**Background**

A small furniture label sells tables 750 mm high and needs a dining chair to go with them. It is an armless chair with a round upholstered seat and a square upholstered back, to match the rest of the range. Households will buy it. People will sit on it, lean back in it, drag it over hard floors, and carry it by its back. Spare chairs will stand stacked until guests come.

**Goals**

- The unloaded seat lies 250 to 300 mm below the table top and is at least 370 mm across.
- The back gives support to at least 330 mm above the seat.
- One person can carry the chair easily: 8.5 kg at most.
- Four chairs stack no higher than 1,200 mm.
- Seat and back can be taken off for re-covering with one ordinary hand tool.
- Works cost is 110 euros or less.

**Constraints**

- Volume: 800 chairs a year, in batches.
- Floor space: 600 x 600 mm at most for one chair.
- Users weigh up to 110 kg. Nothing may yield under the domestic proof loads of EN 12520: 1,300 N on the seat, and 450 N on the back with the seat loaded.
- The chair must not tip forward with 600 N placed 60 mm behind the seat's front edge and a forward pull of 20 N at seat height.
- It must not tip backward with 600 N on the middle of the seat and 150 N pressing back 300 mm above the seat.
- On a flat floor no foot may stand more than 1 mm clear.
- It is used in dry, heated rooms and wiped with a damp cloth. The feet must not scratch floors.
- The maker is a metal-furniture shop working with an upholsterer. New tooling for the whole chair may cost 15,000 euros at most.

---

**What the loads and the table fix**

The table puts the seat's top between 450 and 500 mm. I aim for the middle: level tubes with their axes 409 mm above the floor, then a 12 mm board and 42 mm of foam, which brings the covered seat to 474 mm.

Three cases size the frame:

- 1,300 N on the seat, which bends the legs.
- 450 N on the back. I place it at the pad's top edge, the longest lever.
- Leaning back: 150 N at 774 mm gives 116 Nm, which the sitter's weight must resist.

**Legs that let another chair pass**

Stacking rules out bars across the space between the four legs, so the stiffness has to come from right under the seat. Two tube lines cross there at right angles. They run level along the diagonals and bend down outside the seat's rim. The next chair's level tubes then rest on the seat below, so each chair adds 474.5 − 399 = 75.5 mm.

| Choice | Alternative | Why it loses |
|---|---|---|
| No stretchers | Crossed stretchers between opposite legs, 200 mm up | They land on the seat below: 853 + 3 × 274 = 1,675 mm for four, against 1,200 |
| 20 x 2 tube | Solid 15 mm bar, about the thinnest that holds (347 MPa) | 2.6 m at 0.5 kg/m more brings the chair to 8.6 kg, against 8.5 |
| Splayed rear legs | Rear legs straight down from their knees | 600 N × 0.169 m, plus at most 12 Nm from the chair's own weight, is 113 Nm: it tips at 116 |
| Two back uprights | One central 20 x 2.5 post | 450 × 446 / 537 = 374 MPa, above the steel's 355 |

The knees lie 250 mm from the crossing. The front feet stand 197 mm ahead of the seat's centre and the rear feet 289 mm behind it.

With the whole seat load at the crossing, each front foot carries 1300 × 297 / 486 / 2 = 397 N. Its lever along the arm is 289 mm, so the stress is 397 × 289 / 464 = 247 MPa. That is too much for S235, so the frame is S355.

One tube line is a single bow with two legs. The other is parted at the crossing and coped to the bow from both sides.

**Holding the back on two tubes**

Two L-shaped uprights stand 150 mm apart. Their lower arms are coped to the rear legs, and they lean back 10 degrees. At the cope the lever is 446 + 163 × sin 10° = 474 mm, so the back load gives 450 × 474 / 2 / 537 = 199 MPa. A 2 mm wall would give 230 MPa; I take 2.5 mm for margin at this joint.

The uprights reach 244 mm into a plywood core inside the pad. Their fronts bear on the floors of two channels, so a sitter presses wood straight onto steel. The channels are 24 mm wide for a 20 mm tube, which takes up the welded frame's scatter.

A 4 mm strap between the uprights carries the core's lower edge. Two M6 screws go up through it and hold the back when the chair is lifted by it. Strap and screw heads lie sunk in a window through the foam's rim and the cover.

**A seat that comes off for new cloth**

The board lies on the level tubes and on six 4 mm tabs, flush with the tubes' tops. Four tabs are on the legs and two on the uprights, so that the board shares the load on the back. Six M6 screws go up into T-nuts, which keep their thread when the seat is taken off again. All eight screws take the same 4 mm key.

**Keeping tools few**

The cost aim and the tooling limit decide several things together. All six bends use one radius, 40 mm, so one die does for the frame. Seat and back are built on flat plywood, because a pressed shell would need its own press tool. Tabs and strap share one sheet thickness. Only the two foams with rounded edges get moulds.

| Pieces | Material | Process | What it asks of the shape |
|---|---|---|---|
| Leg bow, front leg, rear leg | S355 tube 20 x 2 | Sawn, CNC bent; the two single legs coped | One radius, straight lengths for the clamp |
| Uprights | S355 tube 20 x 2.5 | The same, tips chamfered | The same die |
| Tabs, strap | S355 sheet, 4 mm | Laser cut | Holes wider than the sheet is thick |
| Frame | – | MIG welded in a jig, powder coated 80 µm | Coated before wood or plastic goes on |
| Seat board, front core, rear core | Plywood, 12, 25 and 4 mm | CNC routed; the core's screw holes drilled in a jig | Stock thicknesses; both channels in one board |
| Seat foam, front foam | Flexible polyurethane | Moulded at low pressure | Rounded edges |
| Rear foam | Polyurethane sheet, 5 mm | Die cut | Flat |
| Seat and back covers | Fabric | Cut flat, sewn, stretched on | 10 mm seam allowance, 7 mm on the back's rear panel |
| Dust cloth | Black nonwoven | Die cut | Flat |

Bought parts are four domed polyethylene glides with ribbed stems, eight M6 T-nuts, six M6 x 16 and two M6 x 30 button-head screws, eight washers, and staples. The glide's dome suits the legs' slope and keeps steel off the floor.

**From jig to finished chair**

1. Weld the leg tubes in a jig that holds all four feet on one plane.
2. Weld on the uprights with the strap and a gauge on their tips, then the tabs, dressed flush on top. Powder coat the frame.
3. Press the T-nuts into the seat board, glue on the foam, pull the sewn cover over, and staple it underneath. Staple the dust cloth over its raw edge.
4. Screw the seat to the frame from below.
5. Build the back on the bench: T-nuts, lid, foams, then the cover, closed along its lower rear seam.
6. Slide the back down over the uprights and put in its two screws.
7. Press in the glides.

**Check against the brief**

| Target | Verdict |
|---|---|
| Seat 250 to 300 mm below the table | Met: 276 mm |
| Seat at least 370 mm across | Met: 420 mm |
| Back support to 330 mm above the seat | Met: 365 mm to where the flat front ends |
| 8.5 kg | Met: 7.3 kg, which leaves 1.2 kg for the reinforcements |
| Floor space 600 x 600 mm | Met: 471 x 537 mm |
| Four stacked within 1,200 mm | 1,080 mm by calculation; the fit is to be tested |
| One hand tool | Met: a 4 mm key |
| Users up to 110 kg | Not met by estimate: they bring 1,079 N, and the single legs' copes may yield from about 820 N |
| 1,300 N on the seat | Not met by estimate: 247 of 355 MPa in the legs as plain tube, but the single legs' copes may yield from about 820 N, see below; the board between the tubes has still to be calculated |
| 450 N on the back, seat loaded | Not met by estimate: the uprights' copes may yield from about 350 N, see below; the rear legs and the 4.5 mm of wood in front of the core's pocket are yet to be calculated |
| No tipping forward | Met: 600 N × 47 mm = 28 Nm against 20 N × 474 mm = 9.5 Nm |
| No tipping backward | Met: 600 N × 289 mm = 173 Nm against 116 Nm |
| Feet within 1 mm | To be tested; it depends on the welding jig |
| Damp wiping; no scratched floors | To be tested, with powder coat on the steel and polyethylene glides on the floor |
| 110 euros; 15,000 euros of tooling | Not costed; one bending die, flat plywood and common screws serve both, but both need quotes before release, with the two foam moulds and the jigs included |

**Copes that may yield too early**

The 199 MPa is for a plain tube. At the bare edge of the cope the stress peaks. I estimate that yielding could start there at about 350 N, below the proof load, and the estimate shifts a lot with small changes in size. The weld bead fills this edge and should relieve it, but the first frame must be proof-tested there. Before any chair is sold, both uprights' joints to the legs must be reinforced to hold 450 N.

The two single legs are coped where the seat load gives up to 247 MPa. At 350 N the uprights' plain tube is at 199 × 350 / 450 = 155 MPa; if the legs' copes peak as sharply, they yield from 1,300 × 155 / 247, or about 820 N. These two joints must be reinforced as well, and be shown to hold 1,300 N on the seat, both alone and with 450 N on the back. With both loads on, the back's 450 N × cos 10° × 848 mm = 376 Nm balances the seat's 1,300 N × 289 mm, so nearly everything stands on the rear legs; the 247 MPa doesn't cover that. Repeated sitting and leaning also tire these welds, and their life must be worked out.

The form of all four reinforcements has still to be worked out, and the model that follows has none. The seat lies on the tubes' tops, so they must sit below or beside the tubes. They must also take twist: each upright brings 450 N × 0.474 m / 2 = 107 Nm to its leg at 45 degrees, which twists the leg with 107 × sin 45° = 75 Nm as well as bending it.

**Weak spots still open**

- **Tight stacking.** I estimate that the upper chair's rear legs pass the seat's rim by about 3 mm and the legs below by about 1 mm. The foam sinks under the upper chair, so its legs may brush the cloth. The frame's scatter can use up that 1 mm, so the rear legs' slope and knees must be reset to leave more.
- **Tight bends.** 40 mm is only two tube diameters. A 50 mm radius would be gentler on the tube, but it would draw the rear knees about 2.5 mm further in and use up most of the gap to the rim. Trial bends must show that the tube keeps its section; if not, the knees must move out to make room for 50 mm.

design.py (build123d, millimetres) builds the pieces and their assembly, and ends with product, the parts list, where each made piece names the folder of its shop programs. Its other words: joins: how the copies of a body hold; order: each copy with the way it comes from, and how far; carries: the load of its use; yearly: how many are made in a year; spec: the ratings, loads, sizes and flows of such a product.

FILE: design.py
"""Dining chair: round upholstered seat and square upholstered back on a welded frame of bent tube."""
from math import cos, radians, sin, sqrt

from build123d import *


# Frame. Two leg bows cross at right angles under the seat; one is parted there and coped to the other
TUBE_D = 20
LEG_WALL, UPRIGHT_WALL = 2, 2.5
BEND_R = 40
FRAME_Z = 409  # floor to the axes of the level tubes
CROSS_Y = -8  # the crossing lies ahead of the seat's centre
ARM, ARM_ANGLE = 250, 45  # crossing to each knee; the rear knees pass the rim of the seat below in a stack
FRONT_FOOT, REAR_FOOT = (220, -189), (225, 297)  # from the crossing
COPE_SHORT = 5  # a coped tube stops short of its mate's axis, so that its ears are blunt
UPRIGHT_X, UPRIGHT_Y, RAKE = 75, 230, 10
UPRIGHT_TOP, LEAD_IN = 100, 1.5  # the tips end above the pad's centre, chamfered to find its channels
TAB_W, TAB_T, TAB_HOLE = 30, 4, 8  # the hole takes up the welded frame's scatter
TAB_REACH = 22  # from the tube's axis to the tab's screw
FRONT_TAB_AT, REAR_TAB_AT, UPRIGHT_TAB_Y = 165, 180, 174  # from the crossing
STRAP_W, STRAP_SHORT, STRAP_PLAY = 20, 6, 0.1  # cut from the tabs' sheet; it ties the uprights and carries the back

# Glide: a stock insert for 20 x 2 round tube
SOLE_R, SOLE_H = 12, 7
STEM_D, STEM_L, STEM_BORE = 13, 15, 9
RIB_D, RIB_T, RIB_PITCH, RIBS = 16.1, 0.8, 3.2, 4  # the ribs are 17.5 as sold, and drawn folded to the 16 bore

# Upholstery. Each turned seam is drawn as a lap, the panel's allowance inside the band
CLOTH, ALLOWANCE = 1, 10
SEAM_W, SEAM_DEPTH = 0.6, 0.3  # the seam that closes each band to a ring
SEAT_D, SEAT_FOAM, SEAT_EDGE = 416, 42, 19  # of the foam, inside the cloth
CROWN, CROWN_FLAT_R = 6, 70
SEAT_SEAM = 44  # above the board's underside
BOARD_T, BOARD_EDGE, TURN_UNDER = 12, 8, 24
VENT_D, VENT_R, VENTS = 10, 70, 4
DUST_D, DUST_T = 398, 0.5
BACK_W, BACK_CORNER = 304, 26  # of the foam, inside the cloth
BACK_RISE = 294  # along the uprights, from their knees to the pad's centre
FRONT_FOAM, FRONT_EDGE, FRONT_SEAM, FRONT_LAP = 15, 14, 26, 16  # seams and laps count from the plane of the uprights
REAR_FOAM, REAR_EDGE, REAR_SEAM, REAR_LAP = 5, 5, -19, -12
RIM, WINDOW_W, BAND_SEAM_X = 8, 22, 105  # the strap and its screw heads lie sunk in a window in the foam's rim
FRONT_CORE, REAR_CORE = 25, 4  # birch plywood
CHANNEL_W, CHANNEL_DEPTH, TIP_ROOM = 24, 20.5, 5  # the uprights bear on the floors; width and length take up their scatter
POCKET_W, POCKET_R, RAIL = 106, 7, 20  # the pocket lightens the core and houses two T-nuts

# Fastenings
NUT_D, NUT_L, NUT_FLANGE_D, NUT_FLANGE_T = 7.5, 9, 19, 1.3  # M6 T-nut
SCREW_D, SCREW_L, WASHER_T = 6, 16, 1.6
LOCK_L, LOCK_X = 30, 36  # two M6 screws go up through the strap into the finished back
STAPLE_W, STAPLE_L, STAPLE_WIRE = 9, 8, 0.6
BAND_STAPLES, BAND_STAPLE_R, DUST_STAPLES, DUST_STAPLE_R = 60, 194, 30, 189

BOARD_R = SEAT_D / 2 + CLOTH
REBATE_R = BOARD_R - TURN_UNDER
SEAT_TOP = BOARD_T + SEAT_FOAM
CORE_W, CORE_CORNER = BACK_W - 2 * RIM, BACK_CORNER - RIM
POCKET_L = CORE_W - 2 * RAIL
GLUE_Z = TUBE_D / 2 - CHANNEL_DEPTH  # the core's glue line, from the plane of the uprights
CORE_FRONT, CORE_REAR = GLUE_Z + FRONT_CORE, GLUE_Z - REAR_CORE
TAB_HEEL = sqrt(TAB_T * (TUBE_D - TAB_T))  # from the tube's axis to where the tab meets its flank
UPRIGHT_RUN = UPRIGHT_Y - CROSS_Y - UPRIGHT_X  # from the rear leg's axis to the upright's knee
ON_FLOOR = (Align.CENTER, Align.CENTER, Align.MIN)
HANGING = (Align.CENTER, Align.CENTER, Align.MAX)

FRAME = Pos(0, CROSS_Y, FRAME_Z)
SEAT = Pos(0, 0, FRAME_Z + TUBE_D / 2 + DUST_T)
LEAN = Rot(90 - RAKE, 0, 0) * Pos(0, BACK_RISE, 0)  # from an upright's knee to the pad: y up the back, z to the sitter
BACK = Pos(0, UPRIGHT_Y, FRAME_Z) * LEAN
CORE_EDGE = Pos(0, -CORE_W / 2) * Rot(90, 0, 0)  # in the pad: the core's lower edge, z pointing down and out
CORNERS = [(1, -1), (-1, 1), (-1, -1), (1, 1)]  # the bow's two legs, the front leg, the rear leg


def arm(side, end):
    """The direction of a leg's level arm; side 1 is right, end 1 is rear."""
    return Vector(side * cos(radians(ARM_ANGLE)), end * sin(radians(ARM_ANGLE)))


def leg_line(side, end):
    """A leg's knee and the end of its tube, from the crossing; the glide's dome touches the floor."""
    knee = arm(side, end) * ARM
    x, y = REAR_FOOT if end > 0 else FRONT_FOOT
    dome = Vector(side * x, y, SOLE_R - FRAME_Z)
    return [knee, dome + (dome - knee).normalized() * (SOLE_R - SOLE_H)]


def foot_place(side, end):
    knee, foot = leg_line(side, end)
    return FRAME * Plane(foot, z_dir=knee - foot).location


def tab_place(on_axis, outward):
    """A tab stands out from a tube's flank, flush with its top: both lie on the jig's plate, and the seat on both"""
    return FRAME * Plane(on_axis, x_dir=outward, z_dir=(0, 0, 1)).location * Pos(0, 0, TUBE_D / 2 - TAB_T)


# A tab on each leg, and one on each upright, so that the seat board shares the load on the back
TABS = [*[tab_place(arm(side, end) * (REAR_TAB_AT if end > 0 else FRONT_TAB_AT), arm(side, end).rotate(Axis.Z, -90 * side * end))
          for side, end in CORNERS],
        *[tab_place((side * UPRIGHT_X, UPRIGHT_TAB_Y, 0), (-side, 0, 0)) for side in (-1, 1)]]
BOW_PATH = leg_line(1, -1)[::-1] + leg_line(-1, 1)
FRONT_LEG_PATH = [arm(-1, -1) * COPE_SHORT, *leg_line(-1, -1)]
REAR_LEG_PATH = [arm(1, 1) * COPE_SHORT, *leg_line(1, 1)]
UPRIGHT_PATH = [Vector(0, COPE_SHORT), Vector(0, UPRIGHT_RUN), (Pos(0, UPRIGHT_RUN) * LEAN * Pos(0, UPRIGHT_TOP)).position]
FIXINGS = [tuple((place * Pos(TAB_REACH, 0)).position)[:2] for place in TABS]
LOCKS = [CORE_EDGE * Pos(side * LOCK_X, 0) for side in (-1, 1)]


def bent_tube(path, wall, cope=None, lead_in=0):
    """Tube bent through the corners of path, its start coped to a tube that runs through the origin along cope."""
    with BuildPart() as tube:
        with BuildLine():
            FilletPolyline(*path, radius=BEND_R)
        with BuildSketch(Plane(path[0], z_dir=path[1] - path[0])):
            Circle(TUBE_D / 2)
            Circle(TUBE_D / 2 - wall, mode=Mode.SUBTRACT)
        sweep()
        if lead_in:
            chamfer([end.outer_wire().edge() for end in tube.faces().filter_by(GeomType.PLANE)], lead_in)
        if cope:
            with Locations(Plane((0, 0, 0), z_dir=cope)):
                Cylinder(TUBE_D / 2, 4 * TUBE_D, mode=Mode.SUBTRACT)
    return tube.part


def make_leg_bow():
    return bent_tube(BOW_PATH, LEG_WALL)


def make_front_leg():
    return bent_tube(FRONT_LEG_PATH, LEG_WALL, arm(1, -1))


def make_rear_leg():
    return bent_tube(REAR_LEG_PATH, LEG_WALL, arm(1, -1))


def make_left_upright():
    return bent_tube(UPRIGHT_PATH, UPRIGHT_WALL, arm(-1, 1), LEAD_IN)


def make_right_upright():
    return bent_tube(UPRIGHT_PATH, UPRIGHT_WALL, arm(1, 1), LEAD_IN)


def make_seat_tab():
    with BuildPart() as tab:
        with BuildSketch():
            with Locations((TAB_REACH, 0)):
                Rectangle(TAB_REACH - TAB_HEEL, TAB_W, align=(Align.MAX, Align.CENTER))
                Circle(TAB_W / 2)
            split(bisect_by=Plane.YZ.offset(TAB_HEEL))
        extrude(amount=TAB_T)
        with Locations((TAB_REACH, 0)):
            Hole(TAB_HOLE / 2)
    return tab.part


def make_back_strap():
    """Its notched ends set the uprights' spacing for welding"""
    with BuildPart() as strap:
        with BuildSketch():
            Rectangle(2 * (UPRIGHT_X - STRAP_SHORT), STRAP_W)
            with GridLocations(2 * UPRIGHT_X, 0, 2, 1):
                Circle(TUBE_D / 2 + STRAP_PLAY, mode=Mode.SUBTRACT)
        extrude(amount=TAB_T)
        with GridLocations(2 * LOCK_X, 0, 2, 1):
            Hole(TAB_HOLE / 2)
    return strap.part


def make_glide():
    """The shoulder, at z = 0, bears on the tube's end; the ribs grip its bore."""
    with BuildPart() as glide:
        with Locations((0, 0, SOLE_R - SOLE_H)):
            Sphere(SOLE_R)
        Cylinder(TUBE_D / 2, SOLE_R, align=HANGING, mode=Mode.INTERSECT)
        Cylinder(STEM_D / 2, STEM_L, align=ON_FLOOR)
        with Locations(*[(0, 0, RIB_PITCH * (k + 1)) for k in range(RIBS)]):
            Cylinder(RIB_D / 2, RIB_T)
        Cylinder(STEM_BORE / 2, STEM_L, align=ON_FLOOR, mode=Mode.SUBTRACT)
    return glide.part


def seat_pad(layers):
    """The seat's shape under the top panel (0), under the band (1) or over the band (2)."""
    grow = layers * CLOTH
    rim, top, bottom = SEAT_D / 2 + grow, SEAT_TOP + grow, 2 * CLOTH - grow
    with BuildPart() as pad:
        with BuildSketch(Plane.XZ) as section:
            with BuildLine():
                Polyline((CROWN_FLAT_R, top), (0, top), (0, bottom), (rim, bottom), (rim, top - CROWN))
                TangentArc((CROWN_FLAT_R, top), (rim, top - CROWN), tangent=(1, 0))
            make_face()
            lower, upper = section.vertices().group_by(Axis.X)[-1].sort_by(Axis.Y)
            fillet(upper, SEAT_EDGE + grow)
            fillet(section.vertices().sort_by_distance(lower)[0], BOARD_EDGE - CLOTH + grow)
        revolve(axis=Axis.Z)
    return pad.part


def make_seat_board():
    """The turned-under band lies in a shallow rebate, so that the dust cloth lies flat"""
    with BuildPart() as board:
        with BuildSketch(Plane.XY.offset(CLOTH)):
            Circle(BOARD_R)
        extrude(amount=BOARD_T - CLOTH)
        fillet(board.edges().sort_by(Axis.Z)[0], BOARD_EDGE)
        Cylinder(REBATE_R, CLOTH, align=ON_FLOOR)
        with Locations(*FIXINGS):
            Hole(NUT_D / 2)
        with PolarLocations(VENT_R, VENTS):
            Hole(VENT_D / 2)
    return board.part


def make_seat_foam():
    with BuildPart() as foam:
        add(seat_pad(0))
        split(bisect_by=Plane.XY.offset(BOARD_T))
    return foam.part


def make_seat_panel():
    with BuildPart() as panel:
        add(seat_pad(1))
        add(seat_pad(0), mode=Mode.SUBTRACT)
        split(bisect_by=Plane.XY.offset(SEAT_SEAM - ALLOWANCE))
    return panel.part


def closing_seam(place, under):
    """The fine furrow where a band's ends are sewn together, out from place along its y; under is what stays."""
    with BuildPart() as furrow:
        with Locations(place):
            Box(SEAM_W, SEAT_D, SEAT_D, align=(Align.CENTER, Align.MIN, Align.CENTER))
        add(under, mode=Mode.SUBTRACT)
    return furrow.part


def make_seat_band():
    with BuildPart() as band:
        add(seat_pad(2))
        add(seat_pad(1), mode=Mode.SUBTRACT)
        split(bisect_by=Plane.XY.offset(SEAT_SEAM), keep=Keep.BOTTOM)
        Hole(REBATE_R)
        add(closing_seam(Pos(), seat_pad(2 - SEAM_DEPTH / CLOTH)), mode=Mode.SUBTRACT)
    return band.part


def make_dust_cloth():
    with BuildPart() as cloth:
        Cylinder(DUST_D / 2, DUST_T, align=ON_FLOOR)
        with Locations(*FIXINGS):
            Hole(TAB_HOLE / 2)
    return cloth.part


def core_slab(bottom, top):
    with BuildPart() as slab:
        with BuildSketch(Plane.XY.offset(bottom)):
            RectangleRounded(CORE_W, CORE_W, CORE_CORNER)
        extrude(amount=top - bottom)
    return slab.part


def make_front_core():
    """Both channels lie wholly in this board, and a sitter presses their floors onto the uprights"""
    with BuildPart() as core:
        add(core_slab(GLUE_Z, CORE_FRONT))
        with BuildSketch(Plane.XY.offset(GLUE_Z)):
            with Locations(*[(side * UPRIGHT_X, UPRIGHT_TOP + TIP_ROOM) for side in (-1, 1)]):
                Rectangle(CHANNEL_W, CORE_W, align=(Align.CENTER, Align.MAX))
                Circle(CHANNEL_W / 2)
            RectangleRounded(POCKET_W, POCKET_L, POCKET_R)
        extrude(amount=CHANNEL_DEPTH, mode=Mode.SUBTRACT)
        with Locations(*LOCKS):
            Hole(NUT_D / 2, RAIL)
    return core.part


def make_rear_core():
    """A plain lid over the channels"""
    return core_slab(CORE_REAR, GLUE_Z)


def back_pad(layers):
    """The back's shape under the panels (0), under the band (1) or over the band (2)."""
    grow = layers * CLOTH
    with BuildPart() as pad:
        with BuildSketch(Plane.XY.offset(CORE_REAR - REAR_FOAM - grow)):
            RectangleRounded(BACK_W + 2 * grow, BACK_W + 2 * grow, BACK_CORNER + grow)
        extrude(amount=REAR_FOAM + REAR_CORE + FRONT_CORE + FRONT_FOAM + 2 * grow)
        fillet(pad.edges().group_by(Axis.Z)[-1], FRONT_EDGE + grow)
        fillet(pad.edges().group_by(Axis.Z)[0], REAR_EDGE + grow)
    return pad.part


def window():
    """Room for the uprights and their strap, from the core's lower edge outward."""
    with BuildPart() as room:
        with BuildSketch(Plane(CORE_EDGE)):
            SlotCenterToCenter(2 * UPRIGHT_X, WINDOW_W)
        extrude(amount=CORE_W)
    return room.part


def make_front_foam():
    """A moulded cap, whose rim pads the core's edges"""
    with BuildPart() as foam:
        add(back_pad(0))
        add(core_slab(CORE_REAR - REAR_FOAM, CORE_FRONT), mode=Mode.SUBTRACT)
        add(window(), mode=Mode.SUBTRACT)
    return foam.part


def make_rear_foam():
    return core_slab(CORE_REAR - REAR_FOAM, CORE_REAR)


def back_panel(lap):
    """The panel whose edge lies under the band at z = lap: positive in front, negative behind."""
    with BuildPart() as panel:
        add(back_pad(1))
        add(back_pad(0), mode=Mode.SUBTRACT)
        split(bisect_by=Plane((0, 0, lap), z_dir=(0, 0, lap)))
    return panel.part


def make_front_panel():
    return back_panel(FRONT_LAP)


def make_rear_panel():
    return back_panel(REAR_LAP)


def make_back_band():
    """The window is a slit whose lips are turned in and glued to the foam; they are left undrawn"""
    with BuildPart() as band:
        add(back_pad(2))
        add(back_pad(1), mode=Mode.SUBTRACT)
        split(bisect_by=Plane.XY.offset(FRONT_SEAM), keep=Keep.BOTTOM)
        split(bisect_by=Plane.XY.offset(REAR_SEAM))
        add(window(), mode=Mode.SUBTRACT)
        add(closing_seam(Pos(BAND_SEAM_X, 0) * Rot(0, 0, 180), back_pad(2 - SEAM_DEPTH / CLOTH)), mode=Mode.SUBTRACT)
    return band.part


def make_t_nut():
    """Its four prongs, which bite into the board and keep it from turning, are left undrawn"""
    with BuildPart() as nut:
        Cylinder(NUT_FLANGE_D / 2, NUT_FLANGE_T, align=ON_FLOOR)
        Cylinder(NUT_D / 2, NUT_L, align=HANGING)
        Hole(SCREW_D / 2)
    return nut.part


def button_screw(length):
    """ISO 7380 M6 button head, 4 mm hexagon socket."""
    with BuildPart() as screw:
        with BuildSketch(Plane.XZ):
            with BuildLine():
                Polyline((2.4, 3.3), (0, 3.3), (0, -length), (SCREW_D / 2, -length), (SCREW_D / 2, 0), (5.25, 0), (5.25, 0.5))
                RadiusArc((2.4, 3.3), (5.25, 0.5), 5.6)
            make_face()
        revolve(axis=Axis.Z)
        with BuildSketch(Plane.XY.offset(3.3)):
            RegularPolygon(2, 6, major_radius=False)
        extrude(amount=-2, mode=Mode.SUBTRACT)
    return screw.part


def make_seat_screw():
    return button_screw(SCREW_L)


def make_locking_screw():
    return button_screw(LOCK_L)


def make_washer():
    """ISO 7089 M6."""
    with BuildPart() as washer:
        Cylinder(6, WASHER_T, align=ON_FLOOR)
        Hole(3.2)
    return washer.part


def make_staple():
    """The legs point up; the crown is driven flush with the cloth at z = 0."""
    with BuildPart() as staple:
        Box(STAPLE_WIRE, STAPLE_W, STAPLE_L, align=ON_FLOOR)
        with Locations((0, 0, STAPLE_WIRE)):
            Box(STAPLE_WIRE, STAPLE_W - 2 * STAPLE_WIRE, STAPLE_L, align=ON_FLOOR, mode=Mode.SUBTRACT)
    return staple.part


def copies(name, last, first=1):
    return [f"{name}-{k}" for k in range(first, last + 1)]


def put(names, way, travel):
    return {"put": names, "from": list(way), "travel": travel}


if __name__ == "__main__":
    tab, glide, nut, washer = make_seat_tab(), make_glide(), make_t_nut(), make_washer()
    screw, lock, staple = make_seat_screw(), make_locking_screw(), make_staple()
    under_tabs = [place * Pos(TAB_REACH, 0) * Rot(180, 0, 0) for place in TABS]
    under_strap = [BACK * place * Pos(0, 0, TAB_T) for place in LOCKS]
    band_staples = PolarLocations(BAND_STAPLE_R, BAND_STAPLES, 180 / BAND_STAPLES)
    dust_staples = PolarLocations(DUST_STAPLE_R, DUST_STAPLES)
    assembly = Compound(children=[
        FRAME * make_leg_bow(),  # Leg bow-1
        FRAME * make_front_leg(),  # Front leg-1
        FRAME * make_rear_leg(),  # Rear leg-1
        FRAME * Pos(-UPRIGHT_X, UPRIGHT_X) * make_left_upright(),  # Left upright-1
        FRAME * Pos(UPRIGHT_X, UPRIGHT_X) * make_right_upright(),  # Right upright-1
        BACK * CORE_EDGE * make_back_strap(),  # Back strap-1
        *[place * tab for place in TABS],  # Seat tab
        *[foot_place(*c) * glide for c in CORNERS],  # Glide
        SEAT * make_seat_board(),  # Seat board-1
        *[SEAT * Pos(x, y, BOARD_T) * nut for x, y in FIXINGS],  # T-nut
        SEAT * make_seat_foam(),  # Seat foam-1
        SEAT * make_seat_panel(),  # Seat panel-1
        SEAT * make_seat_band(),  # Seat band-1
        *[SEAT * place * staple for place in band_staples],  # Staple
        SEAT * Pos(0, 0, -DUST_T) * make_dust_cloth(),  # Dust cloth-1
        *[SEAT * Pos(0, 0, -DUST_T) * place * staple for place in dust_staples],  # Staple
        *[place * washer for place in under_tabs],  # Washer
        *[place * Pos(0, 0, WASHER_T) * screw for place in under_tabs],  # Seat screw
        BACK * make_front_core(),  # Front core-1
        *[BACK * place * Pos(0, 0, -RAIL) * Rot(180, 0, 0) * nut for place in LOCKS],  # T-nut
        BACK * make_rear_core(),  # Rear core-1
        BACK * make_front_foam(),  # Front foam-1
        BACK * make_rear_foam(),  # Rear foam-1
        BACK * make_front_panel(),  # Front panel-1
        BACK * make_rear_panel(),  # Rear panel-1
        BACK * make_back_band(),  # Back band-1
        *[place * washer for place in under_strap],  # Washer
        *[place * Pos(0, 0, WASHER_T) * lock for place in under_strap],  # Locking screw
    ])

UP, DOWN = Vector(0, 0, 1), Vector(0, 0, -1)
UP_BACK, AHEAD = Plane(BACK).y_dir, Plane(BACK).z_dir
LEGS = ["Leg bow-1", "Leg bow-1", "Front leg-1", "Rear leg-1"]  # in the order of CORNERS
TAB_TUBES = [*LEGS, "Left upright-1", "Right upright-1"]  # in the order of TABS
BACK_NUTS, BACK_WASHERS = [copies(name, len(TABS) + len(LOCKS), len(TABS) + 1) for name in ("T-nut", "Washer")]
STEEL = {"material": "structural steel S355", "finish": "black paint"}  # powder coat, on the welded frame before anything else is fitted
WOOD = {"material": "plywood", "finish": "plywood"}
FOAM = {"material": "foam", "finish": "#3c3c3c foam"}  # flexible polyurethane
COVER = {"material": "fabric", "finish": "#292b2f fabric"}
MADE = {
    "Leg bow": STEEL, "Front leg": STEEL, "Rear leg": STEEL, "Left upright": STEEL, "Right upright": STEEL,
    "Seat tab": STEEL, "Back strap": STEEL,
    "Seat board": WOOD, "Front core": WOOD, "Rear core": WOOD,
    "Seat foam": FOAM, "Front foam": FOAM, "Rear foam": FOAM,
    "Seat panel": COVER, "Seat band": COVER, "Front panel": COVER, "Rear panel": COVER, "Back band": COVER,
    "Dust cloth": {"material": "fabric", "finish": "black fabric"},
}

product = {
    "name": "Dining chair",
    "yearly": 800,
    "pieces": {
        **{name: {"folder": name.lower().replace(" ", "_"), **kind} for name, kind in MADE.items()},
        "Glide": {"bought": "domed ribbed insert for round tube 20 x 2", "material": "HDPE", "finish": "black plastic", "grams": 3},
        "T-nut": {"bought": "four-prong T-nut M6x9", "material": "steel", "finish": "zinc steel", "grams": 4,
                  "threads": [{"male": False, "d": SCREW_D, "pitch": 1, "from": [0, 0, NUT_FLANGE_T], "to": [0, 0, -NUT_L]}]},
        # Seat screws and locking screws go in at 2 Nm with thread locker, which is no join here
        "Seat screw": {"bought": f"ISO7380 M{SCREW_D}x{SCREW_L}", "finish": "blackened steel"},
        "Washer": {"bought": f"ISO7089 M{SCREW_D}", "finish": "blackened steel"},
        "Locking screw": {"bought": f"ISO7380 M{SCREW_D}x{LOCK_L}", "finish": "blackened steel"},
        "Staple": {"bought": "upholstery staple 9 x 8", "material": "steel", "finish": "zinc steel"},
    },

    "joins": [
        # MIG: all round the copes, along both faces of each tab (dressed flush on top), and under the strap; the beads are not drawn
        ["Front leg-1", "Leg bow-1", "weld"], ["Rear leg-1", "Leg bow-1", "weld"],
        ["Left upright-1", "Leg bow-1", "weld"], ["Right upright-1", "Rear leg-1", "weld"],
        ["Back strap-1", "Left upright-1", "weld"], ["Back strap-1", "Right upright-1", "weld"],
        *[[name, tube, "weld"] for name, tube in zip(copies("Seat tab", len(TABS)), TAB_TUBES)],
        *[[name, leg, "press"] for name, leg in zip(copies("Glide", 4), LEGS)],  # held by its folded ribs
        *[[name, "Seat board-1", "press"] for name in copies("T-nut", len(TABS))],  # held by its prongs; the barrel only fills the hole
        *[[name, "Front core-1", "press"] for name in BACK_NUTS],
        ["Seat foam-1", "Seat board-1", "glue"], ["Seat panel-1", "Seat band-1", "sew"],
        ["Front core-1", "Rear core-1", "glue"], ["Front foam-1", "Front core-1", "glue"], ["Rear foam-1", "Rear core-1", "glue"],
        ["Front panel-1", "Back band-1", "sew"], ["Rear panel-1", "Back band-1", "sew"],
    ],

    "order": [
        {"put": ["Leg bow-1"]},
        put(["Front leg-1"], arm(-1, -1), 30),
        put(["Rear leg-1"], arm(1, 1), 30),
        put(["Left upright-1", "Right upright-1"], (0, 1, 0), 40),
        put(["Back strap-1"], UP_BACK, CORE_W),  # welded with a gauge on both tips
        put(copies("Seat tab", len(TABS)), UP, 20),
        # Both pads are finished on the bench. Their covers are sewn inside out and stretched on: straight moves here
        {"group": "seat", "steps": [
            {"put": ["Seat board-1"]},
            put(copies("T-nut", len(TABS)), UP, 20),
            put(["Seat foam-1"], UP, 30),
            {"group": "seat cover", "steps": [{"put": ["Seat band-1"]}, put(["Seat panel-1"], UP, 30)]},
            put(["@seat cover"], UP, 70),
            put(copies("Staple", BAND_STAPLES), DOWN, 15),
            put(["Dust cloth-1"], DOWN, 15),
            put(copies("Staple", BAND_STAPLES + DUST_STAPLES, BAND_STAPLES + 1), DOWN, 15),
        ]},
        put(["@seat"], UP, 30),
        put(copies("Washer", len(TABS)), DOWN, 20),
        put(copies("Seat screw", len(TABS)), DOWN, 30),
        {"group": "back", "steps": [
            {"put": ["Front core-1"]},
            {"put": BACK_NUTS, "path": [list(UP_BACK * 12), list(-AHEAD * 30)]},
            put(["Rear core-1"], -AHEAD, 30),
            put(["Front foam-1"], AHEAD, 50),
            put(["Rear foam-1"], -AHEAD, 30),
            {"group": "back cover", "steps": [{"put": ["Back band-1"]}, put(["Front panel-1"], -AHEAD, 60), put(["Rear panel-1"], -AHEAD, 30)]},
            put(["@back cover"], UP_BACK, 320),  # by its lower rear seam, which is then slip-stitched
        ]},
        put(["@back"], UP_BACK, CORE_W),
        put(BACK_WASHERS, -UP_BACK, 20),
        put(copies("Locking screw", len(LOCKS)), -UP_BACK, 40),
        *[put([name], -Plane(foot_place(*c)).z_dir, 25) for name, c in zip(copies("Glide", 4), CORNERS)],
    ],
    "carries": [{"on": ["Seat panel-1"], "newtons": 1100}],
    "spec": {
        "size": [None, None, 850],
        "grams": 7300,
        # Proof loads, which the copes may not hold until they are reinforced; only then is it rated in use for 1100 N on the seat and 300 N on the back
        "loads": [{"on": "Seat board-1", "newtons": 1300, "way": list(DOWN)}, {"on": "Front core-1", "newtons": 450, "way": list(-AHEAD)}],
    },
}
